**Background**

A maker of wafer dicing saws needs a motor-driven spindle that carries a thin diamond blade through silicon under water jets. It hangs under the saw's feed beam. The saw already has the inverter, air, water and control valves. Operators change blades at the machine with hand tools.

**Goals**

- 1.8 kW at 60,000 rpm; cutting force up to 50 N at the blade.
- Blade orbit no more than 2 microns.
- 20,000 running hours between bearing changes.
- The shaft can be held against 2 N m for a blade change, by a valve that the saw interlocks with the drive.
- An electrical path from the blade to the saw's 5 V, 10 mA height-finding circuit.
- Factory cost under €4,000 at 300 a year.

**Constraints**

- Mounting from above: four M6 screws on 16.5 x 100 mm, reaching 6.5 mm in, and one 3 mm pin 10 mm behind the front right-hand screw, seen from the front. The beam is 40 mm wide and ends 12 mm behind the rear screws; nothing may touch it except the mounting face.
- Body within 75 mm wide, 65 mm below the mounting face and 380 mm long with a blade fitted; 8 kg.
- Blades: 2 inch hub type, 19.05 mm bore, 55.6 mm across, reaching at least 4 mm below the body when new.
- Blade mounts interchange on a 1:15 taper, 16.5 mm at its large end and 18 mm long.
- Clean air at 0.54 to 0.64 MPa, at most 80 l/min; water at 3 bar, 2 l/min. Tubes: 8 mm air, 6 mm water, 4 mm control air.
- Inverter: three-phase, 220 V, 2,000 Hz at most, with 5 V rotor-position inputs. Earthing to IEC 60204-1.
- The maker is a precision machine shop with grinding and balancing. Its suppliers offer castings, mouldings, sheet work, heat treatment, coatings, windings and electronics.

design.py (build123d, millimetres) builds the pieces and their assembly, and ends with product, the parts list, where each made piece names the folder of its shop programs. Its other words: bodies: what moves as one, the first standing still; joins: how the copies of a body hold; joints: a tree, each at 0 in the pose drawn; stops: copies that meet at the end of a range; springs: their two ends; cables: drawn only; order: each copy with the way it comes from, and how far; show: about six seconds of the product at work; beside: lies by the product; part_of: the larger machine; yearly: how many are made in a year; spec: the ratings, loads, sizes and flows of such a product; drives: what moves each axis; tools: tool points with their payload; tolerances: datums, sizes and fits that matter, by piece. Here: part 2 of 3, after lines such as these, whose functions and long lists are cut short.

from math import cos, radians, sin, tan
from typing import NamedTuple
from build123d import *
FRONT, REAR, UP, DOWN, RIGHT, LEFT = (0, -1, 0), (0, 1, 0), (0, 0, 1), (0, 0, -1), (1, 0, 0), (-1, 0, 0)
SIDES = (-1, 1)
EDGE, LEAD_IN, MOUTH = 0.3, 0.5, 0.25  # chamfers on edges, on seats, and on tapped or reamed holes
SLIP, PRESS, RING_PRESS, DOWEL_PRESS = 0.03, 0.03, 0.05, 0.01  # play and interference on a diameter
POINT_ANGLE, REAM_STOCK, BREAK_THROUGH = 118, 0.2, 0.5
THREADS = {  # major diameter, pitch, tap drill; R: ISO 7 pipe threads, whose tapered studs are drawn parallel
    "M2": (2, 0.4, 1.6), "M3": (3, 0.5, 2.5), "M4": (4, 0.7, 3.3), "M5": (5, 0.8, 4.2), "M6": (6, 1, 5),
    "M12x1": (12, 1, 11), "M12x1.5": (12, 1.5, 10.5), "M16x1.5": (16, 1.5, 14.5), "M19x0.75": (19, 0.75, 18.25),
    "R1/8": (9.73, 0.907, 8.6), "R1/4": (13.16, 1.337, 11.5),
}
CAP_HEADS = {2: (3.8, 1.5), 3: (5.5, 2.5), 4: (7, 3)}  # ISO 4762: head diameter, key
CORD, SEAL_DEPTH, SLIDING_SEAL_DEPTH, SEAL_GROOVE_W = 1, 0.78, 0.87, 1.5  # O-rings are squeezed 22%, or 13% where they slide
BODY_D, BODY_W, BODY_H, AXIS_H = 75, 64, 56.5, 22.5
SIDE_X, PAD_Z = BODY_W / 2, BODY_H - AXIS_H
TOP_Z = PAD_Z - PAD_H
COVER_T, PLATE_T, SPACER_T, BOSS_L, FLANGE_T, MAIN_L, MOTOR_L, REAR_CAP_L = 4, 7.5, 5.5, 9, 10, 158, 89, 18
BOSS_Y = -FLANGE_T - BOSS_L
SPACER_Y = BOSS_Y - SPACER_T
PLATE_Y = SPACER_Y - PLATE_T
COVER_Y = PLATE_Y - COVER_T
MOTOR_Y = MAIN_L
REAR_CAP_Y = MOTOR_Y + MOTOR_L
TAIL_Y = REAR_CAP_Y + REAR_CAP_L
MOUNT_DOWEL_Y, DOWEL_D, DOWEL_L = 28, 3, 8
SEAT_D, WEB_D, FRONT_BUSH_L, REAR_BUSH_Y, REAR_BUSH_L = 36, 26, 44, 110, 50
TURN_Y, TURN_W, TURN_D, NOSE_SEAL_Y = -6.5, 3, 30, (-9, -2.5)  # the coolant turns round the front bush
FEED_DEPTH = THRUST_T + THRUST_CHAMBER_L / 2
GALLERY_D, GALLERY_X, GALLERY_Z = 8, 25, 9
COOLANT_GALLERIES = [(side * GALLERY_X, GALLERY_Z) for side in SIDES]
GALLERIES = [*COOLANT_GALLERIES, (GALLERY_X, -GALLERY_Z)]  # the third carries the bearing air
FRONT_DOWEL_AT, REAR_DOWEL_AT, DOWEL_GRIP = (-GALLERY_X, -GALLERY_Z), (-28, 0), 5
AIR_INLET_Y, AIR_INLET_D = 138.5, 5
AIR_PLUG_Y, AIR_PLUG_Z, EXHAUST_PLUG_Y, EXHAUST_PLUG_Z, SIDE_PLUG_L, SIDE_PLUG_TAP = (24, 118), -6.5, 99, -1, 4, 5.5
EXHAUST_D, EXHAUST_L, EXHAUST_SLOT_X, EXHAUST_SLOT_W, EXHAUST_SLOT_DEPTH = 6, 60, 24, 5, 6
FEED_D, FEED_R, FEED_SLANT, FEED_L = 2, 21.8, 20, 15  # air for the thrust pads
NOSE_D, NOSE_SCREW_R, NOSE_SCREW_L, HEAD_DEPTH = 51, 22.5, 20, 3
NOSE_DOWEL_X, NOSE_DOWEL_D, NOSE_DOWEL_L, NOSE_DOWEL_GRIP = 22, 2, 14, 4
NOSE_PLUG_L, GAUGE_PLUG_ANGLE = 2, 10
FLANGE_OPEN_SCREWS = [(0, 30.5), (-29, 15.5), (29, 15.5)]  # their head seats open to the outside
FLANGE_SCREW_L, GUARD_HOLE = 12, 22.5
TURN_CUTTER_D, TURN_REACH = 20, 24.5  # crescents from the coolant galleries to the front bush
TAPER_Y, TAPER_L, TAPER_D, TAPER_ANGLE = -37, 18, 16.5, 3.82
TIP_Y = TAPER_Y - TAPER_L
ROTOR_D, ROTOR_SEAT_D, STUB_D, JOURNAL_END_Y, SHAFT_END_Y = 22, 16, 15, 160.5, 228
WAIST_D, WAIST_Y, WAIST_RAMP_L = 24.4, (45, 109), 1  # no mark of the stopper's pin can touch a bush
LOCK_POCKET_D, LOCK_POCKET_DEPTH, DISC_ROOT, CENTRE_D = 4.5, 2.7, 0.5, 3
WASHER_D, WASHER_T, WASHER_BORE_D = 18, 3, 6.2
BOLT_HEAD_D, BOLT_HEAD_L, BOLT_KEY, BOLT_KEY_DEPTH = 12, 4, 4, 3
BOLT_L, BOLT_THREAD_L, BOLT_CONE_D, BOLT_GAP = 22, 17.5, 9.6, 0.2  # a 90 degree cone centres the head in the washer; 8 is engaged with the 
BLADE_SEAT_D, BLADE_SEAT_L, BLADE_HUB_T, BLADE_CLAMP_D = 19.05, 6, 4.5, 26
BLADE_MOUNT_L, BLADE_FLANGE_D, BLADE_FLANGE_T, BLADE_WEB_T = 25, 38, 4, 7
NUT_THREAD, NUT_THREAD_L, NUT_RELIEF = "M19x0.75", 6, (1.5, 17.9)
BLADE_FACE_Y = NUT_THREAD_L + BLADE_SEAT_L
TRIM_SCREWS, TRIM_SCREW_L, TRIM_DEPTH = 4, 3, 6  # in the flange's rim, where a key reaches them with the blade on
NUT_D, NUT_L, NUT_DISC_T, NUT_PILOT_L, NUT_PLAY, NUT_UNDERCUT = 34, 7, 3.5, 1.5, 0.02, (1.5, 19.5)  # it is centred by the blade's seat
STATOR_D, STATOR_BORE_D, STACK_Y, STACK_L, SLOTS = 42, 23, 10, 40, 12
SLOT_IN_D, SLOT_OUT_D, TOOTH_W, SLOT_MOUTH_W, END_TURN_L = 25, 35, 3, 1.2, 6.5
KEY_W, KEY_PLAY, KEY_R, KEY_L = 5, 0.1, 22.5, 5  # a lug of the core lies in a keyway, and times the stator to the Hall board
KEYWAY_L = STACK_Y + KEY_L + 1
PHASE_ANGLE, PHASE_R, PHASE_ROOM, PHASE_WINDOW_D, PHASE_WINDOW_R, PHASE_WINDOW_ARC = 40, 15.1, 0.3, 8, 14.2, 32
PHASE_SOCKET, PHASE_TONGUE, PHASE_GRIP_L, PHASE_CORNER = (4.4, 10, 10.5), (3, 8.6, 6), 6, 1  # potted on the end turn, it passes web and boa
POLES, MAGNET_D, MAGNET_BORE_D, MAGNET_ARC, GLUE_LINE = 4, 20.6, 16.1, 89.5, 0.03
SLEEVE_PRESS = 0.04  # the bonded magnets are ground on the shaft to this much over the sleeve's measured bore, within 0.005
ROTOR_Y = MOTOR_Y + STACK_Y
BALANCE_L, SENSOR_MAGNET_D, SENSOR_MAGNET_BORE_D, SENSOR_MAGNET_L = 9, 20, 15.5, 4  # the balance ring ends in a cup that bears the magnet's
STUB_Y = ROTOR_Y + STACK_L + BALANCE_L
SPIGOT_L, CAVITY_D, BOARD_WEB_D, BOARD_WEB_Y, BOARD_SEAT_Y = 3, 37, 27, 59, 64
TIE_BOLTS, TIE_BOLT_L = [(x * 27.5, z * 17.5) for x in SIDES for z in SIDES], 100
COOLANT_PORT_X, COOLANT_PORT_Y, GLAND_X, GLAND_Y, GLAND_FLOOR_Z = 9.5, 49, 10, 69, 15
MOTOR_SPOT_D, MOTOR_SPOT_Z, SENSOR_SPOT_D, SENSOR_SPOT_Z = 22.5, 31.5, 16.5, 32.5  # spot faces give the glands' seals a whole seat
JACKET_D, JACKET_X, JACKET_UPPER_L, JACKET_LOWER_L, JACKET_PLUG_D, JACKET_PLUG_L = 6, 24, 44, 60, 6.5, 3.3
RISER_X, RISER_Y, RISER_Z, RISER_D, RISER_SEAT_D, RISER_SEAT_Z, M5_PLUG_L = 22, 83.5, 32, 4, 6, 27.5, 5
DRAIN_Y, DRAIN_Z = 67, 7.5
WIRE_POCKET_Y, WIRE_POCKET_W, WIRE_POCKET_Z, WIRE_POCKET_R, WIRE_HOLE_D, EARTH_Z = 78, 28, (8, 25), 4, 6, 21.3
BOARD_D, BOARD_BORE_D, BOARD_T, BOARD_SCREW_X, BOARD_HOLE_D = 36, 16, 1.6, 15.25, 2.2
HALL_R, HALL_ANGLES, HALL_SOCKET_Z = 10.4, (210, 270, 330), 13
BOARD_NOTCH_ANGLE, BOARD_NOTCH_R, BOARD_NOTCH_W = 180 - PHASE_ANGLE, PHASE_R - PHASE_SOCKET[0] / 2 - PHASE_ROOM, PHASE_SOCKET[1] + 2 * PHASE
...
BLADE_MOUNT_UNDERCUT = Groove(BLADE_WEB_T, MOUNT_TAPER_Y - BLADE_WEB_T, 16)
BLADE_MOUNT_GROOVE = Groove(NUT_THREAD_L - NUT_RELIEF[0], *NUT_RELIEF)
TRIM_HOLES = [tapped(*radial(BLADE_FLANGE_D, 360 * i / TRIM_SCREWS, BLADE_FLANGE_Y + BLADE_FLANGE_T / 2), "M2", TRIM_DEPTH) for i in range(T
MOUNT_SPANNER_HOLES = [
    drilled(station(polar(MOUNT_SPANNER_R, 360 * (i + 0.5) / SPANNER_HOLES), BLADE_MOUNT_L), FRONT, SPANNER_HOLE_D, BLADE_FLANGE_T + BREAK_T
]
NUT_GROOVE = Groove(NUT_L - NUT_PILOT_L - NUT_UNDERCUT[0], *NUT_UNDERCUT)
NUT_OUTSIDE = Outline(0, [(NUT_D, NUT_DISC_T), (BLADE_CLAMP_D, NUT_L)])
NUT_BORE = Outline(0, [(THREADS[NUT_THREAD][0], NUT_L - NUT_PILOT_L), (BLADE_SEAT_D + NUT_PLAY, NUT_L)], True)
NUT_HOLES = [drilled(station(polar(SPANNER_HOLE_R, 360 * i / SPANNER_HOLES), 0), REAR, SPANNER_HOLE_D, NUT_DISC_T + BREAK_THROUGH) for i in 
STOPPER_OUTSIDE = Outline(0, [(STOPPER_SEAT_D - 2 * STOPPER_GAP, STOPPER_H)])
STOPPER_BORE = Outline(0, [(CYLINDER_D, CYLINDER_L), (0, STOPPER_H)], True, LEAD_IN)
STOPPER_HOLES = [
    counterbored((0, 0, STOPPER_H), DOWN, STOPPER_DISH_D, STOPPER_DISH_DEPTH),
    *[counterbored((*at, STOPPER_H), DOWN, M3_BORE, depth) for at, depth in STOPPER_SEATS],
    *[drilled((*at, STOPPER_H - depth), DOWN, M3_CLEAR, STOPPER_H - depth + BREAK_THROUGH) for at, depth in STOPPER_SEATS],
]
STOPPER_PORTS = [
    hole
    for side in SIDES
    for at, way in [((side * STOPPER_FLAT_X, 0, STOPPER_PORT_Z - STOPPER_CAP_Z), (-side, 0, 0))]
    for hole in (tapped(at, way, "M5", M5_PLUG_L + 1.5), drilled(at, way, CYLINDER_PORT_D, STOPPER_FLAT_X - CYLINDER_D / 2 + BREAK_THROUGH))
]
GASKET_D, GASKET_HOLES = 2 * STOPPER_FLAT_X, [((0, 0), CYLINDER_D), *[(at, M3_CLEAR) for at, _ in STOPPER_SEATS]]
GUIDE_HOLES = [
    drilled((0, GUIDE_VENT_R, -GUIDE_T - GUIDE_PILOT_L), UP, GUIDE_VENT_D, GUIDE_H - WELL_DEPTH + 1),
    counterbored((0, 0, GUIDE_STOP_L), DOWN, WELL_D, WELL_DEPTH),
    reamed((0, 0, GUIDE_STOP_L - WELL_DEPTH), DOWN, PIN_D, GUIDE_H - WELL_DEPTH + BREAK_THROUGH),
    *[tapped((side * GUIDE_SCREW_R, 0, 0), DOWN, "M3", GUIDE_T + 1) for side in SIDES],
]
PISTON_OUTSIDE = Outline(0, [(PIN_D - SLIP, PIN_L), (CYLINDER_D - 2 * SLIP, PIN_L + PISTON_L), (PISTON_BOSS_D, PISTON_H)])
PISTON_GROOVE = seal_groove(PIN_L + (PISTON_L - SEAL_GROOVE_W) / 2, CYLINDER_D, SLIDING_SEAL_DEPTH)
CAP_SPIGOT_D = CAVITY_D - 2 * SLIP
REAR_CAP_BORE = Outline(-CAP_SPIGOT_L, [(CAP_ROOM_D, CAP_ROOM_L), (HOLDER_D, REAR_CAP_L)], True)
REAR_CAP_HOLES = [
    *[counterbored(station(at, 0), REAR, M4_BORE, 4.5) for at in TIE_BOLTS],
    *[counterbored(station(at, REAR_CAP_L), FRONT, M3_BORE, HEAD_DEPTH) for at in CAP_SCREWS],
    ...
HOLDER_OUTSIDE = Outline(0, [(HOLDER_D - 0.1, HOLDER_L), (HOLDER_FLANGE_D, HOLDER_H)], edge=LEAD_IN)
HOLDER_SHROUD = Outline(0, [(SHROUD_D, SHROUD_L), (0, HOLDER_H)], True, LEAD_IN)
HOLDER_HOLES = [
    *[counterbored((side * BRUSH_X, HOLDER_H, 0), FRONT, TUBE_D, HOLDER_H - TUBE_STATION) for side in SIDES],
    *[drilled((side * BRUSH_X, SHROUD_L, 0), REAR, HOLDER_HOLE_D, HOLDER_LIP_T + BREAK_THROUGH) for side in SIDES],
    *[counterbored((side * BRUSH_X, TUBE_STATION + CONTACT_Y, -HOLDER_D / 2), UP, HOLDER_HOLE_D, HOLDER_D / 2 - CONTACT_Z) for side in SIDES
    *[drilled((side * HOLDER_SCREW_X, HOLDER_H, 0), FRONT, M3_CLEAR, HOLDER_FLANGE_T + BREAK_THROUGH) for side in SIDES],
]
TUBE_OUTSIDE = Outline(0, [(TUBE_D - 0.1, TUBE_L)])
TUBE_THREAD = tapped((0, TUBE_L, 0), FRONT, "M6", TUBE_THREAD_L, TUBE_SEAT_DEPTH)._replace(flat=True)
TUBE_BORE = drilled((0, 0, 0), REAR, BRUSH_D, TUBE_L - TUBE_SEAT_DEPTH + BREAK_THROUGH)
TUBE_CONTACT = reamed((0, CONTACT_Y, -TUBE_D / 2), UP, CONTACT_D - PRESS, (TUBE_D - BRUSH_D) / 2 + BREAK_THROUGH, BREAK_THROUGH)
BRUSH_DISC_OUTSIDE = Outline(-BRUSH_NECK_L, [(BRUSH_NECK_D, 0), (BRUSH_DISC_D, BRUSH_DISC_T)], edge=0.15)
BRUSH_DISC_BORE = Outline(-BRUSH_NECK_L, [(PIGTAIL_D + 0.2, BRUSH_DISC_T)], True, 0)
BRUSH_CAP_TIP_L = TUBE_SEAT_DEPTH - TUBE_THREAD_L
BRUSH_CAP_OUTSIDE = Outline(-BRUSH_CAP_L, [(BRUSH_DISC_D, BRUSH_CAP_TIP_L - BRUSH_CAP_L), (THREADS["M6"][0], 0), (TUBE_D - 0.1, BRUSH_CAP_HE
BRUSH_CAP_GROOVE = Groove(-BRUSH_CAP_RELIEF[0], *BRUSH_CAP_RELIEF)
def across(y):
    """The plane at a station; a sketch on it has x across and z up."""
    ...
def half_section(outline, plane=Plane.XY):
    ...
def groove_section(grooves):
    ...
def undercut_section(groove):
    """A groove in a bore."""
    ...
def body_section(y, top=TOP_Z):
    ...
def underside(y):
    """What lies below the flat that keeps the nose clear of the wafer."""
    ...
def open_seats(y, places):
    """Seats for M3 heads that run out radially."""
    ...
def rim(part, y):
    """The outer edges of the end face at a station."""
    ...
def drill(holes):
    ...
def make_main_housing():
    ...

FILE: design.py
def make_motor_housing():
    with BuildPart() as housing:
        extrude(body_section(0), MOTOR_L, dir=REAR)
        chamfer(rim(housing.part, 0) + rim(housing.part, MOTOR_L), EDGE)
        revolve(half_section(MOTOR_BORE), Axis.Y, mode=Mode.SUBTRACT)
        # Spent air from between the bushes passes round the spigot into the motor
        with BuildSketch(across(0)):
            SlotCenterPoint((SEAT_D / 2, 0), (EXHAUST_SLOT_X, 0), EXHAUST_SLOT_W)
        extrude(amount=EXHAUST_SLOT_DEPTH, dir=REAR, mode=Mode.SUBTRACT)
        # Keyway for the stator's lug, and the window for its socket
        with BuildSketch(across(0)):
            SlotCenterPoint((0, SEAT_D / 2), (0, KEY_R), KEY_W)
        extrude(amount=KEYWAY_L, dir=REAR, mode=Mode.SUBTRACT)
        with BuildSketch(across(BOARD_WEB_Y)):
            with BuildLine(mode=Mode.PRIVATE):
                arc = CenterArc((0, 0), PHASE_WINDOW_R, PHASE_ANGLE - PHASE_WINDOW_ARC / 2, PHASE_WINDOW_ARC)
            SlotArc(arc, PHASE_WINDOW_D)
        extrude(amount=BOARD_SEAT_Y - BOARD_WEB_Y, dir=REAR, mode=Mode.SUBTRACT)
        # Room for the leads and the earth screw
        with BuildSketch(across(WIRE_POCKET_Y)):
            with Locations((0, sum(WIRE_POCKET_Z) / 2)):
                RectangleRounded(WIRE_POCKET_W, WIRE_POCKET_Z[1] - WIRE_POCKET_Z[0], WIRE_POCKET_R)
        extrude(amount=MOTOR_L - WIRE_POCKET_Y, dir=REAR, mode=Mode.SUBTRACT)
        drill(MOTOR_HOLES)
        drill(MOTOR_GALLERIES)
    return housing.part


def make_front_flange():
    with BuildPart() as flange:
        extrude(body_section(-FLANGE_T), FLANGE_T, dir=REAR)
        chamfer(rim(flange.part, 0), EDGE)
        revolve(half_section(Outline(BOSS_Y, [(NOSE_D, -FLANGE_T / 2)])), Axis.Y)
        extrude(underside(BOSS_Y), -BOSS_Y, dir=REAR, mode=Mode.SUBTRACT)
        for outline in (FLANGE_BORE, FLANGE_RELIEF, FLANGE_ENTRY):
            revolve(half_section(outline), Axis.Y, mode=Mode.SUBTRACT)
        extrude(open_seats(-FLANGE_T, FLANGE_OPEN_SCREWS), HEAD_DEPTH, dir=REAR, mode=Mode.SUBTRACT)
        with BuildSketch(across(TURN_Y)):
            with Locations(*[Vector(at).normalized() * (TURN_REACH - TURN_CUTTER_D / 2) for at in COOLANT_GALLERIES]):
                Circle(TURN_CUTTER_D / 2)
        extrude(amount=TURN_W, dir=REAR, mode=Mode.SUBTRACT)
        drill(FLANGE_HOLES)
        drill(FLANGE_GALLERIES)
    return flange.part


def make_thrust_spacer():
    with BuildPart() as spacer:
        revolve(half_section(SPACER_OUTSIDE), Axis.Y)
        revolve(half_section(SPACER_BORE), Axis.Y, mode=Mode.SUBTRACT)
        extrude(underside(0), SPACER_T, dir=REAR, mode=Mode.SUBTRACT)
        drill(SPACER_HOLES)
    return spacer.part


def make_thrust_plate():
    with BuildPart() as plate:
        revolve(half_section(PLATE_OUTSIDE), Axis.Y)
        revolve(half_section(PLATE_BORE), Axis.Y, mode=Mode.SUBTRACT)
        extrude(underside(0), PLATE_T, dir=REAR, mode=Mode.SUBTRACT)
        drill(PLATE_HOLES)
        drill(PLATE_GALLERIES)
    return plate.part


def make_nose_cover():
    with BuildPart() as cover:
        revolve(half_section(COVER_OUTSIDE), Axis.Y)
        revolve(half_section(COVER_BORE), Axis.Y, mode=Mode.SUBTRACT)
        extrude(underside(0), COVER_T, dir=REAR, mode=Mode.SUBTRACT)
        extrude(open_seats(0, NOSE_SCREWS), HEAD_DEPTH, dir=REAR, mode=Mode.SUBTRACT)
        drill(COVER_HOLES)
    return cover.part


def make_thrust_pad():
    with BuildPart() as pad:
        revolve(half_section(THRUST_OUTSIDE), Axis.Y)
        revolve(half_section(THRUST_BORE), Axis.Y, mode=Mode.SUBTRACT)
        drill(THRUST_HOLES)
    return pad.part


def journal_bush(outside, bore, grooves, gap, holes):
    with BuildPart() as part:
        revolve(half_section(outside), Axis.Y)
        revolve(half_section(bore), Axis.Y, mode=Mode.SUBTRACT)
        revolve(groove_section(grooves), Axis.Y, mode=Mode.SUBTRACT)
        revolve(undercut_section(gap), Axis.Y, mode=Mode.SUBTRACT)
        drill(holes)
    return part.part


def make_front_bush():
    return journal_bush(*FRONT_BUSH)


def make_rear_bush():
    return journal_bush(*REAR_BUSH)


def make_shaft():
    with BuildPart() as shaft:
        revolve(half_section(SHAFT_OUTSIDE), Axis.Y)
        revolve(half_section(SHAFT_PILOT), Axis.Y, mode=Mode.SUBTRACT)
        drill([SHAFT_THREAD, *LOCK_POCKETS])
        with Locations(*[Plane(pocket.at, z_dir=pocket.along) for pocket in LOCK_POCKETS]):
            Cone(LOCK_POCKET_D / 2 + LEAD_IN, LOCK_POCKET_D / 2, LEAD_IN, align=(Align.CENTER, Align.CENTER, Align.MIN), mode=Mode.SUBTRACT)
    return shaft.part


def ring(outside, bore):
    with BuildPart() as part:
        revolve(half_section(outside), Axis.Y)
        revolve(half_section(bore), Axis.Y, mode=Mode.SUBTRACT)
    return part.part


def make_flinger():
    return ring(FLINGER_OUTSIDE, FLINGER_BORE)


def make_balance_ring():
    return ring(BALANCE_OUTSIDE, BALANCE_BORE)


def make_nose_washer():
    return ring(WASHER_OUTSIDE, WASHER_BORE)


def make_lock_bolt():
    with BuildPart() as bolt:
        revolve(half_section(BOLT_OUTSIDE), Axis.Y)
        drill([BOLT_PILOT])
        with BuildSketch(across(-BOLT_HEAD_L)):
            RegularPolygon(BOLT_KEY / 2 + SLIP, 6, major_radius=False, rotation=30)
        extrude(amount=BOLT_KEY_DEPTH - BREAK_THROUGH, dir=REAR, mode=Mode.SUBTRACT)
    return bolt.part


def make_blade_mount():
    with BuildPart() as mount:
        revolve(half_section(BLADE_MOUNT_OUTSIDE), Axis.Y)
        revolve(half_section(BLADE_MOUNT_BORE), Axis.Y, mode=Mode.SUBTRACT)
        revolve(groove_section([BLADE_MOUNT_GROOVE]), Axis.Y, mode=Mode.SUBTRACT)
        chamfer(rim(mount.part, NUT_THREAD_L), EDGE)
        revolve(undercut_section(BLADE_MOUNT_UNDERCUT), Axis.Y, mode=Mode.SUBTRACT)
        drill(TRIM_HOLES)
        drill(MOUNT_SPANNER_HOLES)
    return mount.part


def make_blade_nut():
    with BuildPart() as nut:
        revolve(half_section(NUT_OUTSIDE), Axis.Y)
        revolve(half_section(NUT_BORE), Axis.Y, mode=Mode.SUBTRACT)
        revolve(undercut_section(NUT_GROOVE), Axis.Y, mode=Mode.SUBTRACT)
        drill(NUT_HOLES)
    return nut.part


def make_stopper_cap():
    with BuildPart() as cap:
        revolve(half_section(STOPPER_OUTSIDE, Plane.XZ), Axis.Z)
        revolve(half_section(STOPPER_BORE, Plane.XZ), Axis.Z, mode=Mode.SUBTRACT)
        Box(2 * STOPPER_FLAT_X, STOPPER_SEAT_D, 2 * STOPPER_H, mode=Mode.INTERSECT)
        drill(STOPPER_HOLES)
        drill(STOPPER_PORTS)
    return cap.part


def make_stopper_gasket():
    with BuildPart() as gasket:
        with BuildSketch():
            Circle(GASKET_D / 2)
            for at, d in GASKET_HOLES:
                with Locations(at):
                    Circle(d / 2, mode=Mode.SUBTRACT)
        extrude(amount=GASKET_T)
    return gasket.part


def make_stopper_guide():
    with BuildPart() as guide:
        with BuildSketch():
            SlotOverall(GUIDE_L, GUIDE_W)
        extrude(amount=-GUIDE_T)
        revolve(half_section(Outline(-GUIDE_T / 2, [(CYLINDER_D - SLIP, GUIDE_STOP_L)]), Plane.XZ), Axis.Z)
        revolve(half_section(Outline(-GUIDE_T - GUIDE_PILOT_L, [(GUIDE_PILOT_D - SLIP, -GUIDE_T / 2)]), Plane.XZ), Axis.Z)
        drill(GUIDE_HOLES)
    return guide.part


def make_stopper_piston():
    with BuildPart() as piston:
        revolve(half_section(PISTON_OUTSIDE), Axis.Y)
        revolve(groove_section([PISTON_GROOVE]), Axis.Y, mode=Mode.SUBTRACT)
    return piston.part


def make_rear_cap():
    with BuildPart() as cap:
        extrude(body_section(0), REAR_CAP_L, dir=REAR)
        chamfer(rim(cap.part, 0) + rim(cap.part, REAR_CAP_L), EDGE)
        revolve(half_section(Outline(-CAP_SPIGOT_L, [(CAP_SPIGOT_D, CAP_SPIGOT_L)])), Axis.Y)
        revolve(half_section(REAR_CAP_BORE), Axis.Y, mode=Mode.SUBTRACT)
        drill(REAR_CAP_HOLES)
    return cap.part


def make_brush_holder():
    with BuildPart() as holder:
        revolve(half_section(HOLDER_OUTSIDE), Axis.Y)
        revolve(half_section(HOLDER_SHROUD), Axis.Y, mode=Mode.SUBTRACT)
        drill(HOLDER_HOLES)
    return holder.part


def make_brush_tube():
    with BuildPart() as tube:
        revolve(half_section(TUBE_OUTSIDE), Axis.Y)
        drill([TUBE_THREAD, TUBE_BORE, TUBE_CONTACT])
    return tube.part


def make_brush_disc():
    return ring(BRUSH_DISC_OUTSIDE, BRUSH_DISC_BORE)


def make_brush_cap():
    with BuildPart() as cap:
        revolve(half_section(BRUSH_CAP_OUTSIDE), Axis.Y)
        revolve(groove_section([BRUSH_CAP_GROOVE]), Axis.Y, mode=Mode.SUBTRACT)
        with Locations((0, BRUSH_CAP_HEAD_L, 0)):
            Box(2 * TUBE_D, 2 * BRUSH_CAP_SLOT[1], BRUSH_CAP_SLOT[0], mode=Mode.SUBTRACT)
    return cap.part


def sleeve(outer, inner, length):
    """A plain tube along z from 0."""
    with BuildPart() as part:
        with BuildSketch():
            Circle(outer / 2)
            if inner:
                Circle(inner / 2, mode=Mode.SUBTRACT)
        extrude(amount=length)
    return part.part


def coil_spring(wire, outer, fitted_length, **_):
    return sleeve(outer, outer - 2 * wire, fitted_length)


def make_stopper_spring():
    return coil_spring(**STOPPER_SPRING)


def make_brush_spring():
    return coil_spring(**BRUSH_SPRING)


def make_hall_board():
    with BuildPart() as board:
        with BuildSketch():
            Circle(BOARD_D / 2)
            Circle(BOARD_BORE_D / 2, mode=Mode.SUBTRACT)
            with GridLocations(2 * BOARD_SCREW_X, 0, 2, 1):
                Circle(BOARD_HOLE_D / 2, mode=Mode.SUBTRACT)
            with PolarLocations(BOARD_NOTCH_R, 1, BOARD_NOTCH_ANGLE):
                RectangleRounded(BOARD_D / 2, BOARD_NOTCH_W, PHASE_CORNER, align=(Align.MIN, Align.CENTER), mode=Mode.SUBTRACT)
        extrude(amount=BOARD_T)
    return board.part


# Bought parts, each along z


def slot_section():
    with BuildSketch() as slots:
        Circle(SLOT_OUT_D / 2)
        Circle(SLOT_IN_D / 2, mode=Mode.SUBTRACT)
        with PolarLocations(STATOR_D / 3, SLOTS):
            Rectangle(STATOR_D / 3, TOOTH_W, mode=Mode.SUBTRACT)
    return slots.sketch


def make_stator_core():
    with BuildPart() as core:
        with BuildSketch():
            Circle(STATOR_D / 2 - GLUE_LINE)
            Circle(STATOR_BORE_D / 2, mode=Mode.SUBTRACT)
            with PolarLocations(SLOT_IN_D / 2, SLOTS, start_angle=180 / SLOTS):
                Rectangle(TOOTH_W, SLOT_MOUTH_W, mode=Mode.SUBTRACT)
        extrude(amount=STACK_L)
        with BuildSketch():
            with Locations((0, -KEY_R)):
                Rectangle(KEY_W - KEY_PLAY, KEY_R - SLOT_OUT_D / 2, align=(Align.CENTER, Align.MIN))
        extrude(amount=KEY_L)
        extrude(slot_section(), STACK_L, mode=Mode.SUBTRACT)
    return core.part


def make_stator_winding():
    with BuildPart() as winding:
        extrude(slot_section(), STACK_L)
        with BuildSketch(Plane.XZ):
            with Locations(*[((SLOT_IN_D + SLOT_OUT_D) / 4, z) for z in (-END_TURN_L / 2, STACK_L + END_TURN_L / 2)]):
                RectangleRounded((SLOT_OUT_D - SLOT_IN_D) / 2 + LEAD_IN, END_TURN_L, 1.5)
        revolve(axis=Axis.Z)
    return winding.part


def phase_tongue(z, press=0):
    """One cut corner keys the plug."""
    with BuildSketch(Plane.XY.offset(z)) as section:
        Rectangle(PHASE_TONGUE[0] + press, PHASE_TONGUE[1] + press)
        chamfer(section.vertices().sort_by(Axis((0, 0, 0), (1, 1, 0)))[-1], PHASE_CORNER)
    return section.sketch


def make_phase_socket():
    with BuildPart() as socket:
        with BuildSketch():
            RectangleRounded(*PHASE_SOCKET[:2], PHASE_CORNER)
        extrude(amount=PHASE_SOCKET[2])
        extrude(phase_tongue(PHASE_SOCKET[2]), -PHASE_TONGUE[2], mode=Mode.SUBTRACT)
    return socket.part


def make_phase_plug():
    """Its contacts and latch are not drawn."""
    with BuildPart() as plug:
        with BuildSketch(Plane.XY.offset(PHASE_SOCKET[2])):
            RectangleRounded(*PHASE_SOCKET[:2], PHASE_CORNER)
        extrude(amount=PHASE_GRIP_L)
        extrude(phase_tongue(PHASE_SOCKET[2], PRESS), -PHASE_TONGUE[2])
    return plug.part


def make_carbon_brush():
    with BuildPart() as brush:
        revolve(half_section(Outline(0, [(BRUSH_D - BRUSH_PLAY, BRUSH_L), (BRUSH_NECK_D, BRUSH_L + BRUSH_NECK_L)], edge=0.2), Plane.XZ), Axis.Z)
    return brush.part


def make_contact_pin():
    with BuildPart() as pin:
        revolve(half_section(Outline(0, [(CONTACT_KNURL_D, TUBE_D / 2 - CONTACT_Z), (CONTACT_D, CONTACT_L)], edge=0.2), Plane.XZ), Axis.Z)
    return pin.part


def make_receptacle():
    return turned_z(Outline(0, [(RECEPTACLE_D, RECEPTACLE_L)]), Outline(0, [(CONTACT_D - PRESS, CONTACT_L), (0, RECEPTACLE_L)], True))


def make_rotor_magnet():
    with BuildPart() as magnet:
        with BuildSketch(Plane.XZ):
            with Locations((MAGNET_BORE_D / 2, 0)):
                Rectangle((MAGNET_D - MAGNET_BORE_D) / 2, STACK_L, align=(Align.MIN, Align.MIN))
        revolve(axis=Axis.Z, revolution_arc=MAGNET_ARC)
    return magnet.part


def turned_z(outside, bore):
    with BuildPart() as part:
        revolve(half_section(outside, Plane.XZ), Axis.Z)
        revolve(half_section(bore, Plane.XZ), Axis.Z, mode=Mode.SUBTRACT)
    return part.part

def make_fitting(thread, length, d, height, tube):
    """Body of a round push-in fitting, driven by the hexagon in its bore."""
    with BuildPart() as body:
        revolve(half_section(Outline(-length, [(THREADS[thread][0], 0), (d, height)], edge=LEAD_IN), Plane.XZ), Axis.Z)
        revolve(half_section(Outline(0, [(tube, height - COLLAR_H), (tube + 2, height)], True, 0), Plane.XZ), Axis.Z, mode=Mode.SUBTRACT)
        with BuildSketch():
            RegularPolygon(tube / 2 - 1, 6, major_radius=False)
        extrude(amount=-length, mode=Mode.SUBTRACT)
    return body.part


def make_fitting_collar(thread, length, d, height, tube):
    steps = [(tube + 2, height), (d - 0.5, height + 2), (tube + 2.5, height + 3), (d - 1, height + COLLAR_H)]
    return turned_z(Outline(height - COLLAR_H, steps), Outline(height - COLLAR_H, [(tube, height + COLLAR_H)], True, LEAD_IN))


def hexagon(z, flats):
    with BuildSketch(Plane.XY.offset(z)) as section:
        RegularPolygon(flats / 2, 6, major_radius=False, rotation=30)
    return section.sketch


def make_elbow_stud():
    with BuildPart() as stud:
        revolve(half_section(Outline(-4, [(THREADS["M5"][0], 1), (6.5, ELBOW_REACH - ELBOW_D / 2 - LEAD_IN), (4, ELBOW_REACH - 2)]), Plane.XZ), Axis.Z)
        extrude(hexagon(0, 8), 3)
        Cylinder(1, 2 * ELBOW_REACH, mode=Mode.SUBTRACT)
    return stud.part


def make_elbow_body():
    """Its leg points along x and takes a 4 mm tube."""
    leg = Plane.YZ.shift_origin((0, 0, ELBOW_REACH))
    section = Plane(leg.origin, x_dir=(0, 1, 0), z_dir=(0, 0, -1))
    with BuildPart() as body:
        revolve(half_section(Outline(-3.5, [(ELBOW_D + 0.4, ELBOW_LEG - 3), (6, ELBOW_LEG - 2), (ELBOW_D - 0.5, ELBOW_LEG)], edge=LEAD_IN), section), Axis(leg.origin, RIGHT))
        with Locations((0, 0, ELBOW_REACH - ELBOW_D / 2 - LEAD_IN)):
            Cylinder(3.3, ELBOW_D / 2, align=(Align.CENTER, Align.CENTER, Align.MIN))
        drill([drilled((ELBOW_LEG, 0, ELBOW_REACH), LEFT, 4, ELBOW_LEG + 1.2), counterbored((0, 0, 0), UP, 2, ELBOW_REACH), counterbored((0, 0, 0), UP, 4, ELBOW_REACH - 2)])
    return body.part


def make_motor_gland():
    with BuildPart() as gland:
        with BuildSketch(Plane.XZ):
            with BuildLine():
                Polyline((9.3, 16), (9.3, 7), (7.6, 7), (7.6, 0), (8, 0), (8, -GLAND_THREAD_L), (5, -GLAND_THREAD_L), (5, 12), (MOTOR_CABLE_D / 2, 14), (MOTOR_CABLE_D / 2, MOTOR_GLAND_H), (6, MOTOR_GLAND_H))
                TangentArc((9.3, 16), (6, MOTOR_GLAND_H), tangent=(0, 1))
            make_face()
        revolve(axis=Axis.Z)
        for z, height in ((0, 3.5), (7, 8)):
            extrude(hexagon(z, 19), height)
        revolve(half_section(Outline(0, [(10, 12), (MOTOR_CABLE_D, MOTOR_GLAND_H)], True, 0), Plane.XZ), Axis.Z, mode=Mode.SUBTRACT)
    return gland.part


def make_sensor_gland():
    with BuildPart() as gland:
        revolve(half_section(Outline(-GLAND_THREAD_L, [(12, 6), ((13.6, 13.6), SENSOR_GLAND_H - 2), ((13.6, 10.5), SENSOR_GLAND_H)]), Plane.XZ), Axis.Z)
        for z, height in ((0, 2.5), (4.5, 7)):
            extrude(hexagon(z, 14), height)
        revolve(half_section(Outline(-GLAND_THREAD_L, [(8, 8), (SENSOR_CABLE_D, SENSOR_GLAND_H - 1), (8.5, SENSOR_GLAND_H)], True, 0), Plane.XZ), Axis.Z, mode=Mode.SUBTRACT)
    return gland.part


def make_brush_socket():
    with BuildPart() as socket:
        revolve(half_section(Outline(-8, [(12, 6)]), Plane.XZ), Axis.Z)
        extrude(hexagon(0, 15), 2)
        Cylinder(4.8, 20, mode=Mode.SUBTRACT)
    return socket.part


def make_brush_socket_insert():
    with BuildPart() as insert:
        with Locations((0, 0, -8)):
            Cylinder(4.8, 9, align=(Align.CENTER, Align.CENTER, Align.MIN))
        with GridLocations(4, 0, 2, 1):
            with Locations((0, 0, -3)):
                Cylinder(0.6, 16)
    return insert.part


def make_hall_socket():
    with BuildPart() as socket:
        Box(*HALL_SOCKET, align=(Align.CENTER, Align.CENTER, Align.MIN))
        with Locations((0, 0, 1)):
            Box(*HALL_PLUG, align=(Align.CENTER, Align.CENTER, Align.MIN), mode=Mode.SUBTRACT)
    return socket.part


def make_hall_plug():
    with BuildPart() as plug:
        with Locations((0, 0, 1)):
            Box(HALL_PLUG[0] + PRESS, HALL_PLUG[1] + PRESS, HALL_PLUG[2], align=(Align.CENTER, Align.CENTER, Align.MIN))
    return plug.part


def make_earth_lug():
    with BuildPart() as lug:
        with BuildSketch():
            Circle(2.8)
            Rectangle(7, 3, align=(Align.MAX, Align.CENTER))
            Circle(1.6, mode=Mode.SUBTRACT)
        extrude(amount=LUG_T)
        with Locations((-5.5, 0, 1.6)):
            Cylinder(1.4, 3, rotation=(0, 90, 0))
    return lug.part


def make_motor_plug():
    """The cable enters at z = 0."""
    steps = [(16, 8), (24, 14), (22, MOTOR_PLUG_L - 18), (MOTOR_PLUG_D, MOTOR_PLUG_L - 4), (23, MOTOR_PLUG_L)]
    with BuildPart() as plug:
        revolve(half_section(Outline(0, steps, edge=1), Plane.XZ), Axis.Z)
        drill([counterbored((0, 0, 0), UP, MOTOR_CABLE_D, 10), counterbored((0, 0, MOTOR_PLUG_L), DOWN, 20, 9)])
        with Locations((0, 0, MOTOR_PLUG_L - 5)):
            with PolarLocations(5, 4):
                Cylinder(0.8, 8)
    return plug.part


def make_sensor_plug_hood():
    """Two half shells, screwed together; the cable enters at z = 0."""
    half = SENSOR_PLUG_W / 2
    with BuildPart() as hood:
        with BuildSketch(Plane.XZ) as outline:
            Polygon((7, 0), (7, 6), (half - 5, 20), (half - 5, HOOD_EAR_Z), (half, HOOD_EAR_Z), (half, SENSOR_PLUG_L), (0, SENSOR_PLUG_L), (0, 0), align=None)
            mirror(about=Plane.YZ)
        extrude(amount=SENSOR_PLUG_T / 2, both=True)
        chamfer(hood.faces().filter_by(Plane.XZ).edges(), 1)
        with BuildSketch(Plane.XZ):
            add(outline.sketch_local)
            offset(amount=-HOOD_SEAM, kind=Kind.INTERSECTION, mode=Mode.SUBTRACT)
        extrude(amount=HOOD_SEAM / 2, both=True, mode=Mode.SUBTRACT)
        with Locations((0, 0, HOOD_SEAM)):
            Cylinder(HOOD_SLEEVE[0] / 2, HOOD_SLEEVE[1], align=(Align.CENTER, Align.CENTER, Align.MAX))
        drill([counterbored((0, 0, -HOOD_SLEEVE[1]), UP, SENSOR_CABLE_D, 10 + HOOD_SLEEVE[1])])
        for side in SIDES:
            jack, screw = (side * JACK_PITCH / 2, 0, HOOD_EAR_Z), (side * HOOD_SCREW_X, SENSOR_PLUG_T / 2, HOOD_SCREW_Z)
            drill([counterbored(jack, UP, PLUG_SCREW_D, SENSOR_PLUG_L), counterbored(jack, DOWN, PLUG_HEAD_D + 0.4, 10)])
            drill([counterbored(screw, FRONT, PLUG_SCREW_D, SENSOR_PLUG_T), counterbored(screw, FRONT, PLUG_HEAD_D + 0.4, PLUG_HEAD_H)])
    return hood.part


def make_sensor_plug_shell():
    """DE-9 shell."""
    with BuildPart() as shell:
        with BuildSketch(Plane.XY.offset(SENSOR_PLUG_L)):
            RectangleRounded(31, 12.5, 1)
            with GridLocations(JACK_PITCH, 0, 2, 1):
                Circle(PLUG_SCREW_D / 2 + 0.1, mode=Mode.SUBTRACT)
        extrude(amount=1)
        with BuildSketch(Plane.XY.offset(SENSOR_PLUG_L + 1)) as rim_section:
            Trapezoid(18.5, 9, 80)
            fillet(rim_section.vertices(), 2.5)
            offset(amount=-0.5, mode=Mode.SUBTRACT)
            for y, pins in ((-1.4, 5), (1.4, 4)):
                with Locations((0, y)):
                    with GridLocations(2.75, 0, pins, 1):
                        Circle(0.5)
        extrude(amount=6)
    return shell.part


def make_plug_screw(length):
    with BuildPart() as screw:
        revolve(half_section(Outline(-length, [(PLUG_SCREW_D, 0), (PLUG_HEAD_D, PLUG_HEAD_H)]), Plane.XZ), Axis.Z)
        with Locations((0, 0, PLUG_HEAD_H)):
            Box(2 * PLUG_HEAD_D, 0.7, PLUG_HEAD_H, mode=Mode.SUBTRACT)
    return screw.part


def make_cap_screw(d, length):
    head, key = CAP_HEADS[d]
    with BuildPart() as screw:
        revolve(half_section(Outline(-length, [(d, 0), (head, d)], edge=d / 12), Plane.XZ), Axis.Z)
        extrude(hexagon(d, key), -0.55 * d, mode=Mode.SUBTRACT)
    return screw.part


def make_set_screw(d, length):
    with BuildPart() as screw:
        revolve(half_section(Outline(-length, [(d, 0)], edge=d / 10), Plane.XZ), Axis.Z)
        extrude(hexagon(0, d / 2), -0.4 * length, mode=Mode.SUBTRACT)
    return screw.part


def make_pin(d, length):
    with BuildPart() as pin:
        revolve(half_section(Outline(0, [(d, length)], edge=d / 10), Plane.XZ), Axis.Z)
    return pin.part


def make_o_ring(bore):
    with BuildPart() as o_ring:
        Torus((bore + CORD) / 2, CORD / 2)
    return o_ring.part


def at_station(y, x=0, z=0):
    """Place of a piece that is drawn along the shaft."""
    return Location((x, y, AXIS_H + z))


def pointing(point, way, turn=0):
    """Place of a part whose z points this way."""
    x_dir = (0, 1, 0) if way in (LEFT, RIGHT) else Vector(RIGHT) - Vector(way) * Vector(way).X
    return Location((0, 0, AXIS_H)) * Plane(point, x_dir=x_dir, z_dir=way).location * Rot(0, 0, turn)


def world(x, y, z):
    return [round(x, 2), round(y, 2), round(z + AXIS_H, 2)]


BOARD_Y, EARTH_Y, PHASE_Y = MOTOR_Y + BOARD_SEAT_Y, MOTOR_Y + WIRE_POCKET_Y, ROTOR_Y + STACK_L + END_TURN_L
GLAND_STATION, CONTACT_STATION, RECEPTACLE_Z = MOTOR_Y + GLAND_Y, TUBE_Y + CONTACT_Y, -TUBE_D / 2 - 0.2
SEAL_IN = SEAL_DEPTH / 2  # a face O-ring's middle lies this far inside its seat
AIR_PORTS = [(0, AIR_INLET_Y, TOP_Z), (-CAP_PORT_X, REAR_CAP_Y + CAP_PORT_Y, TOP_Z)]
COOLANT_PORTS = [(side * COOLANT_PORT_X, MOTOR_Y + COOLANT_PORT_Y, TOP_Z) for side in SIDES]
SOCKET_AT = (CAP_PORT_X, REAR_CAP_Y + CAP_PORT_Y, TOP_Z)
NOSE_PLUGS = [(90, BOSS_Y + FEED_DEPTH), (GAUGE_PLUG_ANGLE, BOSS_Y + FEED_DEPTH), (90, SPACER_Y - FEED_DEPTH)]
SIDE_PLUGS = [*[(y, AIR_PLUG_Z) for y in AIR_PLUG_Y], (EXHAUST_PLUG_Y, EXHAUST_PLUG_Z), (MOTOR_Y + DRAIN_Y, DRAIN_Z)]
BUSH_SEAL_STATIONS = [*NOSE_SEAL_Y, *bush_seals(FRONT_BUSH_L), *[REAR_BUSH_Y + y for y in bush_seals(REAR_BUSH_L)]]

MOTOR_PLUG_AT, SENSOR_PLUG_AT, SENSOR_PLUG_HEADING, BLADE_MOUNT_AT = (-16, 300), (-3, 456), 160, (-74, 339)
COIL_AT = (3, 355)

if __name__ == "__main__":
    thrust_pad, magnet, tube, brush_cap, brush_spring = make_thrust_pad(), make_rotor_magnet(), make_brush_tube(), make_brush_cap(), make_brush_spring()
    air_fitting, air_collar = make_fitting(*AIR_FITTING), make_fitting_collar(*AIR_FITTING)
    coolant_fitting, coolant_collar = make_fitting(*COOLANT_FITTING), make_fitting_collar(*COOLANT_FITTING)
    m3 = {length: make_cap_screw(3, length) for length in (6, 8, FLANGE_SCREW_L, STOPPER_SCREW_L, NOSE_SCREW_L)}
    tie_bolt, board_screw = make_cap_screw(4, TIE_BOLT_L), make_cap_screw(2, 5)
    side_plug, m5_plug, nose_plug = make_set_screw(4, SIDE_PLUG_L), make_set_screw(5, M5_PLUG_L), make_pin(FEED_D + PRESS, NOSE_PLUG_L)
    dowel, nose_dowel, brush = make_pin(DOWEL_D, DOWEL_L), make_pin(NOSE_DOWEL_D, NOSE_DOWEL_L), make_carbon_brush()
    brush_disc, contact, receptacle, jacket_plug = make_brush_disc(), make_contact_pin(), make_receptacle(), make_pin(JACKET_PLUG_D, JACKET_PLUG_L)
    trim_screw, jack_screw, hood_screw = make_set_screw(2, TRIM_SCREW_L), make_plug_screw(SENSOR_PLUG_L + 7 - HOOD_EAR_Z), make_plug_screw(SENSOR_PLUG_T - PLUG_HEAD_H)
    bush_seal, gallery_seal, piston_seal, feed_seal = (make_o_ring(bore) for bore in (SEAT_D - 2 * CORD, GALLERY_D, CYLINDER_D - 2 * CORD, FEED_D))
    stopper = at_station(STOPPER_Y, z=STOPPER_Z)
    elbow = pointing((STOPPER_FLAT_X, STOPPER_Y, STOPPER_PORT_Z), RIGHT, 180 - ELBOW_TILT)
    hall_socket = pointing((0, BOARD_Y + BOARD_T, HALL_SOCKET_Z), REAR)
    phase_socket = pointing(station(polar(PHASE_R, PHASE_ANGLE), PHASE_Y), REAR, -PHASE_ANGLE)
    blade_mount = Location((*BLADE_MOUNT_AT, BLADE_MOUNT_L)) * Rot(-90, 0, 0)
    sensor_plug = Plane((*SENSOR_PLUG_AT, SENSOR_PLUG_W / 2), x_dir=UP, z_dir=(*polar(1, SENSOR_PLUG_HEADING), 0)).location

    assembly = Compound(children=[
        at_station(0) * make_main_housing(),  # Main housing-1
        at_station(MOTOR_Y) * make_motor_housing(),  # Motor housing-1
        at_station(0) * make_front_flange(),  # Front flange-1
        at_station(SPACER_Y) * make_thrust_spacer(),  # Thrust spacer-1
        at_station(PLATE_Y) * make_thrust_plate(),  # Thrust plate-1
        at_station(COVER_Y) * make_nose_cover(),  # Nose cover-1
        at_station(REAR_CAP_Y) * make_rear_cap(),  # Rear cap-1
        at_station(BOSS_Y) * thrust_pad,  # Thrust pad-1
        at_station(SPACER_Y) * Rot(0, 0, 180) * thrust_pad,  # Thrust pad-2
        at_station(0) * make_front_bush(),  # Front bush-1
        at_station(REAR_BUSH_Y) * make_rear_bush(),  # Rear bush-1
        at_station(0) * make_shaft(),  # Shaft-1
        at_station(TAPER_Y) * make_flinger(),  # Flinger-1
        at_station(TIP_Y - WASHER_T) * make_nose_washer(),  # Nose washer-1
        at_station(TIP_Y - WASHER_T - BOLT_GAP) * make_lock_bolt(),  # Lock bolt-1
        *[pointing((0, ROTOR_Y, 0), REAR, 360 * i / POLES - MAGNET_ARC / 2) * magnet for i in range(POLES)],  # Rotor magnet
        pointing((0, ROTOR_Y, 0), REAR) * sleeve(ROTOR_D, MAGNET_D - SLEEVE_PRESS, STACK_L),  # Rotor sleeve-1
        at_station(ROTOR_Y + STACK_L) * make_balance_ring(),  # Balance ring-1
        pointing((0, STUB_Y, 0), REAR) * sleeve(SENSOR_MAGNET_D - SLIP, SENSOR_MAGNET_BORE_D, SENSOR_MAGNET_L),  # Sensor magnet-1
        pointing((0, ROTOR_Y, 0), REAR) * make_stator_core(),  # Stator core-1
        pointing((0, ROTOR_Y, 0), REAR) * make_stator_winding(),  # Stator winding-1
        phase_socket * make_phase_socket(),  # Phase socket-1
        phase_socket * make_phase_plug(),  # Phase plug-1
        pointing((0, BOARD_Y, 0), REAR, 180) * make_hall_board(),  # Hall board-1
        hall_socket * make_hall_socket(),  # Hall socket-1
        hall_socket * make_hall_plug(),  # Hall plug-1
        *[pointing((side * BOARD_SCREW_X, BOARD_Y + BOARD_T, 0), REAR) * board_screw for side in SIDES],  # Board screw
        pointing((0, EARTH_Y, EARTH_Z), REAR) * make_earth_lug(),  # Earth lug-1
        pointing((0, EARTH_Y + LUG_T, EARTH_Z), REAR) * sleeve(*EARTH_WASHER),  # Earth washer-1
        pointing((0, EARTH_Y + LUG_T + EARTH_WASHER[2], EARTH_Z), REAR) * m3[6],  # Earth screw-1
        at_station(STOPPER_Y, z=STOPPER_CAP_Z) * make_stopper_cap(),  # Stopper cap-1
        stopper * make_stopper_gasket(),  # Stopper gasket-1
        stopper * Rot(0, 0, GUIDE_ANGLE) * make_stopper_guide(),  # Stopper guide-1
        at_station(STOPPER_Y, z=PIN_Z) * Rot(90, 0, 0) * make_stopper_piston(),  # Stopper piston-1
        at_station(STOPPER_Y, z=PIN_Z + PISTON_GROOVE.start + SEAL_GROOVE_W / 2) * piston_seal,  # Piston O-ring-1
        at_station(STOPPER_Y, z=WELL_Z) * make_stopper_spring(),  # Stopper spring-1
        *[pointing((x, STOPPER_Y + y, TOP_Z - GUIDE_HEAD_DEPTH), UP) * m3[STOPPER_SCREW_L] for x, y in GUIDE_SCREWS],  # Guide screw
        *[pointing((0, STOPPER_Y + side * STOPPER_SCREW_Y, TOP_Z - STOPPER_HEAD_DEPTH), UP) * m3[STOPPER_SCREW_L] for side in SIDES],  # Stopper screw
        pointing((-STOPPER_FLAT_X, STOPPER_Y, STOPPER_PORT_Z), LEFT) * m5_plug,  # Stopper plug-1
        elbow * make_elbow_stud(),  # Elbow stud-1
        elbow * make_elbow_body(),  # Elbow body-1
        at_station(HOLDER_Y) * make_brush_holder(),  # Brush holder-1
        *[at_station(TUBE_Y, side * BRUSH_X) * tube for side in SIDES],  # Brush tube
        *[pointing((side * BRUSH_X, CONTACT_STATION, -CONTACT_Z), DOWN) * contact for side in SIDES],  # Contact pin
        *[pointing((side * BRUSH_X, CONTACT_STATION, RECEPTACLE_Z), DOWN) * receptacle for side in SIDES],  # Brush lead plug
        *[pointing((side * BRUSH_X, SHAFT_END_Y, 0), REAR) * brush for side in SIDES],  # Carbon brush
        *[pointing((side * BRUSH_X, BRUSH_SPRING_Y, 0), REAR) * brush_spring for side in SIDES],  # Brush spring
        *[at_station(BRUSH_DISC_Y, side * BRUSH_X) * brush_disc for side in SIDES],  # Brush disc
        *[at_station(BRUSH_DISC_Y + BRUSH_DISC_T + BRUSH_CAP_L, side * BRUSH_X) * brush_cap for side in SIDES],  # Brush cap
        *[pointing((side * HOLDER_SCREW_X, TAIL_Y + HOLDER_FLANGE_T, 0), REAR) * m3[8] for side in SIDES],  # Holder screw
        *[pointing(station(at, COVER_Y + HEAD_DEPTH), FRONT) * m3[NOSE_SCREW_L] for at in NOSE_SCREWS],  # Nose screw
        *[pointing(station(at, HEAD_DEPTH - FLANGE_T), FRONT) * m3[FLANGE_SCREW_L] for at in FLANGE_SCREWS],  # Flange screw
        *[pointing(station(at, REAR_CAP_Y), REAR) * tie_bolt for at in TIE_BOLTS],  # Tie bolt
        *[pointing(station(at, TAIL_Y - HEAD_DEPTH), REAR) * m3[CAP_SCREW_L] for at in CAP_SCREWS],  # Rear cap screw
        *[pointing(station(at, y), way) * dowel for at, y, way in ((FRONT_DOWEL_AT, DOWEL_GRIP, FRONT), (REAR_DOWEL_AT, MAIN_L - DOWEL_GRIP, REAR))],  # Dowel
        *[pointing(station(at, BOSS_Y + NOSE_DOWEL_GRIP), FRONT) * nose_dowel for at in NOSE_DOWELS],  # Nose dowel
        *[pointing(*radial(NOSE_D - EDGE, angle, y)) * nose_plug for angle, y in NOSE_PLUGS],  # Nose plug
        *[pointing((SIDE_X - EDGE, y, z), RIGHT) * side_plug for y, z in SIDE_PLUGS],  # Side plug
        *[pointing((side * RISER_X, MOTOR_Y + RISER_Y, RISER_SEAT_Z), UP) * m5_plug for side in SIDES],  # Coolant plug
        *[pointing((0, y + SEAL_GROOVE_W / 2, 0), REAR) * bush_seal for y in BUSH_SEAL_STATIONS],  # Bush O-ring
        *[pointing(station(at, y), REAR) * gallery_seal for y in (SEAL_IN, MAIN_L - SEAL_IN) for at in GALLERIES],  # Gallery O-ring
        *[pointing(station(at, REAR_CAP_Y - 0.1), FRONT) * jacket_plug for at in JACKETS],  # Jacket plug
        *[pointing(station(FEED_AT, y), REAR) * feed_seal for y in (SEAL_IN, BOSS_Y + SEAL_IN, SPACER_Y - SEAL_IN)],  # Feed O-ring
        *[pointing(at, UP) * air_fitting for at in AIR_PORTS],  # Air fitting
        *[pointing(at, UP) * air_collar for at in AIR_PORTS],  # Air fitting collar
        *[pointing(at, UP) * coolant_fitting for at in COOLANT_PORTS],  # Coolant fitting
        *[pointing(at, UP) * coolant_collar for at in COOLANT_PORTS],  # Coolant fitting collar
        pointing((-GLAND_X, GLAND_STATION, MOTOR_SPOT_Z), UP) * sleeve(*MOTOR_SEAL, GLAND_SEAL_T),  # Motor gland seal-1
        pointing((GLAND_X, GLAND_STATION, SENSOR_SPOT_Z), UP) * sleeve(*SENSOR_SEAL, GLAND_SEAL_T),  # Sensor gland seal-1
        pointing((-GLAND_X, GLAND_STATION, MOTOR_GLAND_Z), UP) * make_motor_gland(),  # Motor gland-1
        pointing((GLAND_X, GLAND_STATION, SENSOR_GLAND_Z), UP) * make_sensor_gland(),  # Sensor gland-1
        pointing(SOCKET_AT, UP, 30) * make_brush_socket(),  # Brush socket-1
        pointing(SOCKET_AT, UP) * make_brush_socket_insert(),  # Brush socket insert-1
        pointing((*MOTOR_PLUG_AT, MOTOR_PLUG_D / 2 - AXIS_H), REAR) * make_motor_plug(),  # Motor plug-1
        sensor_plug * make_sensor_plug_hood(),  # Sensor plug hood-1
        sensor_plug * make_sensor_plug_shell(),  # Sensor plug shell-1
        *[sensor_plug * Location((side * JACK_PITCH / 2, 0, HOOD_EAR_Z), (180, 0, 0)) * jack_screw for side in SIDES],  # Jack screw
        *[sensor_plug * Location((side * HOOD_SCREW_X, SENSOR_PLUG_T / 2 - PLUG_HEAD_H, HOOD_SCREW_Z), (-90, 0, 0)) * hood_screw for side in SIDES],  # Hood screw
        blade_mount * make_blade_mount(),  # Blade mount-1
        blade_mount * Pos(0, BLADE_FACE_Y - BLADE_HUB_T - NUT_L, 0) * make_blade_nut(),  # Blade nut-1
        *[blade_mount * Plane(hole.at, z_dir=-Vector(hole.along)).offset(-1).location * trim_screw for hole in TRIM_HOLES],  # Trim screw
    ])


def copies(name, count):
    return [f"{name}-{i + 1}" for i in range(count)]


def made(material, finish, folder, **more):
    return {"folder": folder, "material": material, "finish": finish, **more}


def bought(name, material, finish, grams, **more):
    return {"bought": name, "material": material, "finish": finish, "grams": grams, **more}


def standard(name):
    return {"bought": name, "finish": "stainless steel"}


def o_ring(bore):
    return {"bought": f"ORING {bore}x{CORD}", "material": "rubber FKM", "finish": "black rubber"}


def screw_thread(thread, male, start, way, length):
    d, pitch, _ = THREADS[thread]
    return [{"male": male, "d": d, "pitch": pitch, "from": list(start), "to": [at + step * length for at, step in zip(start, way)]}]


def stud(thread, length):
    return screw_thread(thread, True, (0, 0, 0), DOWN, length)


def put(names, way, travel):
    return {"put": [names] if isinstance(names, str) else names, "from": list(way), "travel": travel}


def lead(d, finish, *points):
    return {"d": d, "finish": finish, "through": [["frame", world(*at), [round(v, 3) for v in way]] for at, way in points]}


def coil(turns):
    return [(tuple(Vector(*COIL_AT, h - AXIS_H) + Vector(polar(r, 90 * i))), (*polar(1, 90 * i + 90), 0)) for i, (r, h) in enumerate(turns)]


def phase_core(k):
    """From the gland, over the brush holder, and forward into the phase plug."""
    plug = Vector(polar(PHASE_R, PHASE_ANGLE)) + Vector(polar(3 * k, PHASE_ANGLE - 90))
    return [
        *[((1 - GLAND_X - 1.4 * k, GLAND_STATION + 1.3 * k, z), DOWN) for z in (TOP_Z + 2, 24)],
        ((-5.8 - 1.6 * k, GLAND_STATION + 5.7 + 1.3 * k, 16 - 0.6 * k), (0.25, 0.95, -0.2)), ((3, GLAND_STATION + 13 + 2 * k, 14.7 + 0.6 * k), (0.95, -0.05, -0.35)),
        (station(tuple(plug), PHASE_Y + PHASE_SOCKET[2] + PHASE_GRIP_L), FRONT),
    ]


def hall_core(k):
    """From the gland through the wire hole, round the phase cores, and forward under them into the Hall plug."""
    return [
        ((GLAND_X + k, GLAND_STATION, TOP_Z + 2), DOWN), ((GLAND_X + k, GLAND_STATION, EARTH_Z + 5), DOWN), ((GLAND_X + k, EARTH_Y - 3, EARTH_Z), REAR),
        ((7.5 + k, EARTH_Y + 4, EARTH_Z), (-0.5, 0.85, 0)), ((3 + k, EARTH_Y + 8.2, 17), (-0.4, 0, -0.9)), ((k, EARTH_Y + 3.5, HALL_SOCKET_Z), FRONT),
        ((k, BOARD_Y + BOARD_T + 1 + HALL_PLUG[2], HALL_SOCKET_Z), FRONT),
    ]


def brush_lead(side):
    """From the plug under its tube, round the holder, and up to the socket."""
    return [
        ((side * BRUSH_X, CONTACT_STATION, RECEPTACLE_Z - RECEPTACLE_L), DOWN), ((side * BRUSH_X + 0.7, CONTACT_STATION + 3.5, -16.4), (0.2, 0.95, -0.2)),
        ((6.5 + 2.5 * side, REAR_CAP_Y + 2.5 - 1.5 * side, -11.7 + 1.2 * side), (0.75, 0.55, 0.1 + 0.3 * side)), ((13.8, REAR_CAP_Y + 7 - side, 0), UP),
        ((CAP_PORT_X + 2 * side, SOCKET_AT[1], TOP_Z - 11), UP),
    ]


STAINLESS, HARD_STAINLESS, BRONZE, BRASS, ALUMINIUM = "stainless steel 303", "stainless steel 420", "phosphor bronze", "brass C360", "aluminium 6061-T6"
STATOR = "frameless stator 42 x 23 x 40, 3-phase 4-pole, 220 V 1.8 kW, 12 slots, potted, with key lug and 3-way socket"
AIR_UNIT, COOLANT_UNIT = "push-in fitting R1/4 for 8 mm tube, sealant-coated", "push-in fitting R1/8 for 6 mm tube, sealant-coated"
ELBOW_UNIT, SOCKET_UNIT, SENSOR_PLUG_UNIT = "push-in swivel elbow M5 for 4 mm tube", "round panel socket GX12, 2 pins, 125 V 5 A", "D-sub plug DE-9 with hood"
SHAFT_BODY = ["Shaft-1", "Flinger-1", "Nose washer-1", "Lock bolt-1", *copies("Rotor magnet", POLES), "Rotor sleeve-1", "Balance ring-1", "Sensor magnet-1"]
ROTOR_OUT = SHAFT_END_Y - ROTOR_Y + 5
PIN_R = WAIST_D / 2 - LEAD_IN  # where the stopper's pin bears
MOTOR_PLUG_Z, SENSOR_PLUG_Z, LAST_BEND_R = MOTOR_PLUG_D / 2 - AXIS_H, SENSOR_PLUG_W / 2 - AXIS_H, 23
MOTOR_CABLE = [
    ((-GLAND_X, GLAND_STATION, TOP_Z + 2), UP), ((-GLAND_X, GLAND_STATION, MOTOR_GLAND_Z + MOTOR_GLAND_H), UP), ((15, 235, 84), (0.94, 0.34, 0)), ((60, 258, 55), (0.5, 0.5, -0.7)),
    *coil([(87, 23), (60, 31), (76, 41), (66, 46), (91, 11), (88, 22), (84, 32), (78, 21), (84, 4), (72, 4), (40, 30), (52, 33), (62, 11), (50, 13)]),
    ((-46, 360, MOTOR_PLUG_Z), (-0.3, -1, 0)),
    ((MOTOR_PLUG_AT[0] - 2 * LAST_BEND_R, MOTOR_PLUG_AT[1], MOTOR_PLUG_Z), FRONT),
    ((MOTOR_PLUG_AT[0] - LAST_BEND_R, MOTOR_PLUG_AT[1] - LAST_BEND_R, MOTOR_PLUG_Z), RIGHT),
    ((*MOTOR_PLUG_AT, MOTOR_PLUG_Z), REAR), ((MOTOR_PLUG_AT[0], MOTOR_PLUG_AT[1] + 10, MOTOR_PLUG_Z), REAR),
]
EARTH_CORE = [
    *[((-GLAND_X - 2.5, GLAND_STATION - 1.3, z), DOWN) for z in (TOP_Z + 2, EARTH_Z + 6.5)],
    ((-GLAND_X - 2.1, EARTH_Y - 3.5, EARTH_Z), REAR), ((-7, EARTH_Y + 1.6, EARTH_Z), RIGHT),
]
SENSOR_WAY = (*polar(1, SENSOR_PLUG_HEADING), 0)
SENSOR_CABLE = [
    ((GLAND_X, GLAND_STATION, TOP_Z + 2), UP), ((GLAND_X, GLAND_STATION, SENSOR_GLAND_Z + SENSOR_GLAND_H), UP), ((25, 240, 68), (0.75, 0.66, 0)), ((50, 266, 48), (0.5, 0.6, -0.6)),
    *coil([(73, 22), (70, 14), (58, 34), (72, 31), (80, 15), (103, 38), (68, 30), (60, 24), (68, 7)]),
    ((50, 425, -10), (-0.6, 0.8, 0)),
    *[(tuple(Vector(*SENSOR_PLUG_AT, SENSOR_PLUG_Z) + Vector(SENSOR_WAY) * depth), SENSOR_WAY) for depth in (0, 10)],
]

product = {
    "name": "Air-bearing dicing spindle",
    "yearly": 300,
    "part_of": "wafer dicing saw",
    "pieces": {
        "Main housing": made(STAINLESS, "stainless steel", "main_housing"),
        "Motor housing": made(STAINLESS, "stainless steel", "motor_housing"),
        "Front flange": made(STAINLESS, "stainless steel", "front_flange"),
        "Thrust spacer": made(HARD_STAINLESS, "stainless steel", "thrust_spacer"),
        "Thrust plate": made(STAINLESS, "stainless steel", "thrust_plate"),
        "Nose cover": made(STAINLESS, "stainless steel", "nose_cover"),
        "Rear cap": made(STAINLESS, "stainless steel", "rear_cap"),  # uncoated, so that its joint carries the earth
        "Thrust pad": made(BRONZE, "bronze", "thrust_pad"),
        "Front bush": made(BRONZE, "bronze", "front_bush"),
        "Rear bush": made(BRONZE, "bronze", "rear_bush"),
        "Shaft": made(HARD_STAINLESS, "stainless steel", "shaft", threads=screw_thread("M6", False, SHAFT_THREAD.at, REAR, SHAFT_THREAD.finish_depth)),
        "Flinger": made(ALUMINIUM, "aluminium", "flinger"),
        "Balance ring": made(ALUMINIUM, "aluminium", "balance_ring"),
        "Nose washer": made(STAINLESS, "stainless steel", "nose_washer"),
        "Lock bolt": made(HARD_STAINLESS, "stainless steel", "lock_bolt", threads=screw_thread("M6", True, (0, BOLT_L, 0), FRONT, BOLT_THREAD_L)),
        "Blade mount": made(HARD_STAINLESS, "stainless steel", "blade_mount", threads=screw_thread(NUT_THREAD, True, (0, 0, 0), REAR, BLADE_MOUNT_GROOVE.start)),

        "Blade nut": made(ALUMINIUM, "aluminium", "blade_nut", threads=screw_thread(NUT_THREAD, False, (0, 0, 0), REAR, NUT_GROOVE.start)),
        "Stopper cap": made(STAINLESS, "stainless steel", "stopper_cap"),
        "Stopper gasket": made("rubber EPDM", "black rubber", "stopper_gasket"),
        "Stopper guide": made(BRONZE, "bronze", "stopper_guide"),
        "Stopper piston": made(HARD_STAINLESS, "stainless steel", "stopper_piston"),
        "Stopper spring": made("spring steel", "steel", "stopper_spring"),
        "Brush holder": made("phenolic laminate", "black plastic", "brush_holder"),
        "Brush tube": made(BRASS, "brass", "brush_tube", threads=screw_thread("M6", False, TUBE_THREAD.at, FRONT, TUBE_THREAD.finish_depth)),
        "Brush cap": made("phenolic laminate", "black plastic", "brush_cap", threads=screw_thread("M6", True, (0, BRUSH_CAP_GROOVE.start, 0), FRONT, BRUSH_CAP_L - BRUSH_CAP_TIP_L - BRUSH_CAP_GROOVE.width)),
        "Brush disc": made(BRASS, "brass", "brush_disc"),
        "Brush spring": made("stainless steel 304", "stainless steel", "brush_spring"),
        "Hall board": made("FR4", "green plastic", "hall_board"),
        "Stator core": bought(STATOR, "electrical steel", "dark grey paint", 200),
        "Stator winding": bought(STATOR, "copper", "copper", 97),
        "Phase socket": bought(STATOR, "PA6", "black plastic", 1),
        "Phase plug": bought("keyed crimp plug, 3 ways at 3 mm, 600 V 8.5 A", "PA6", "black plastic", 1),
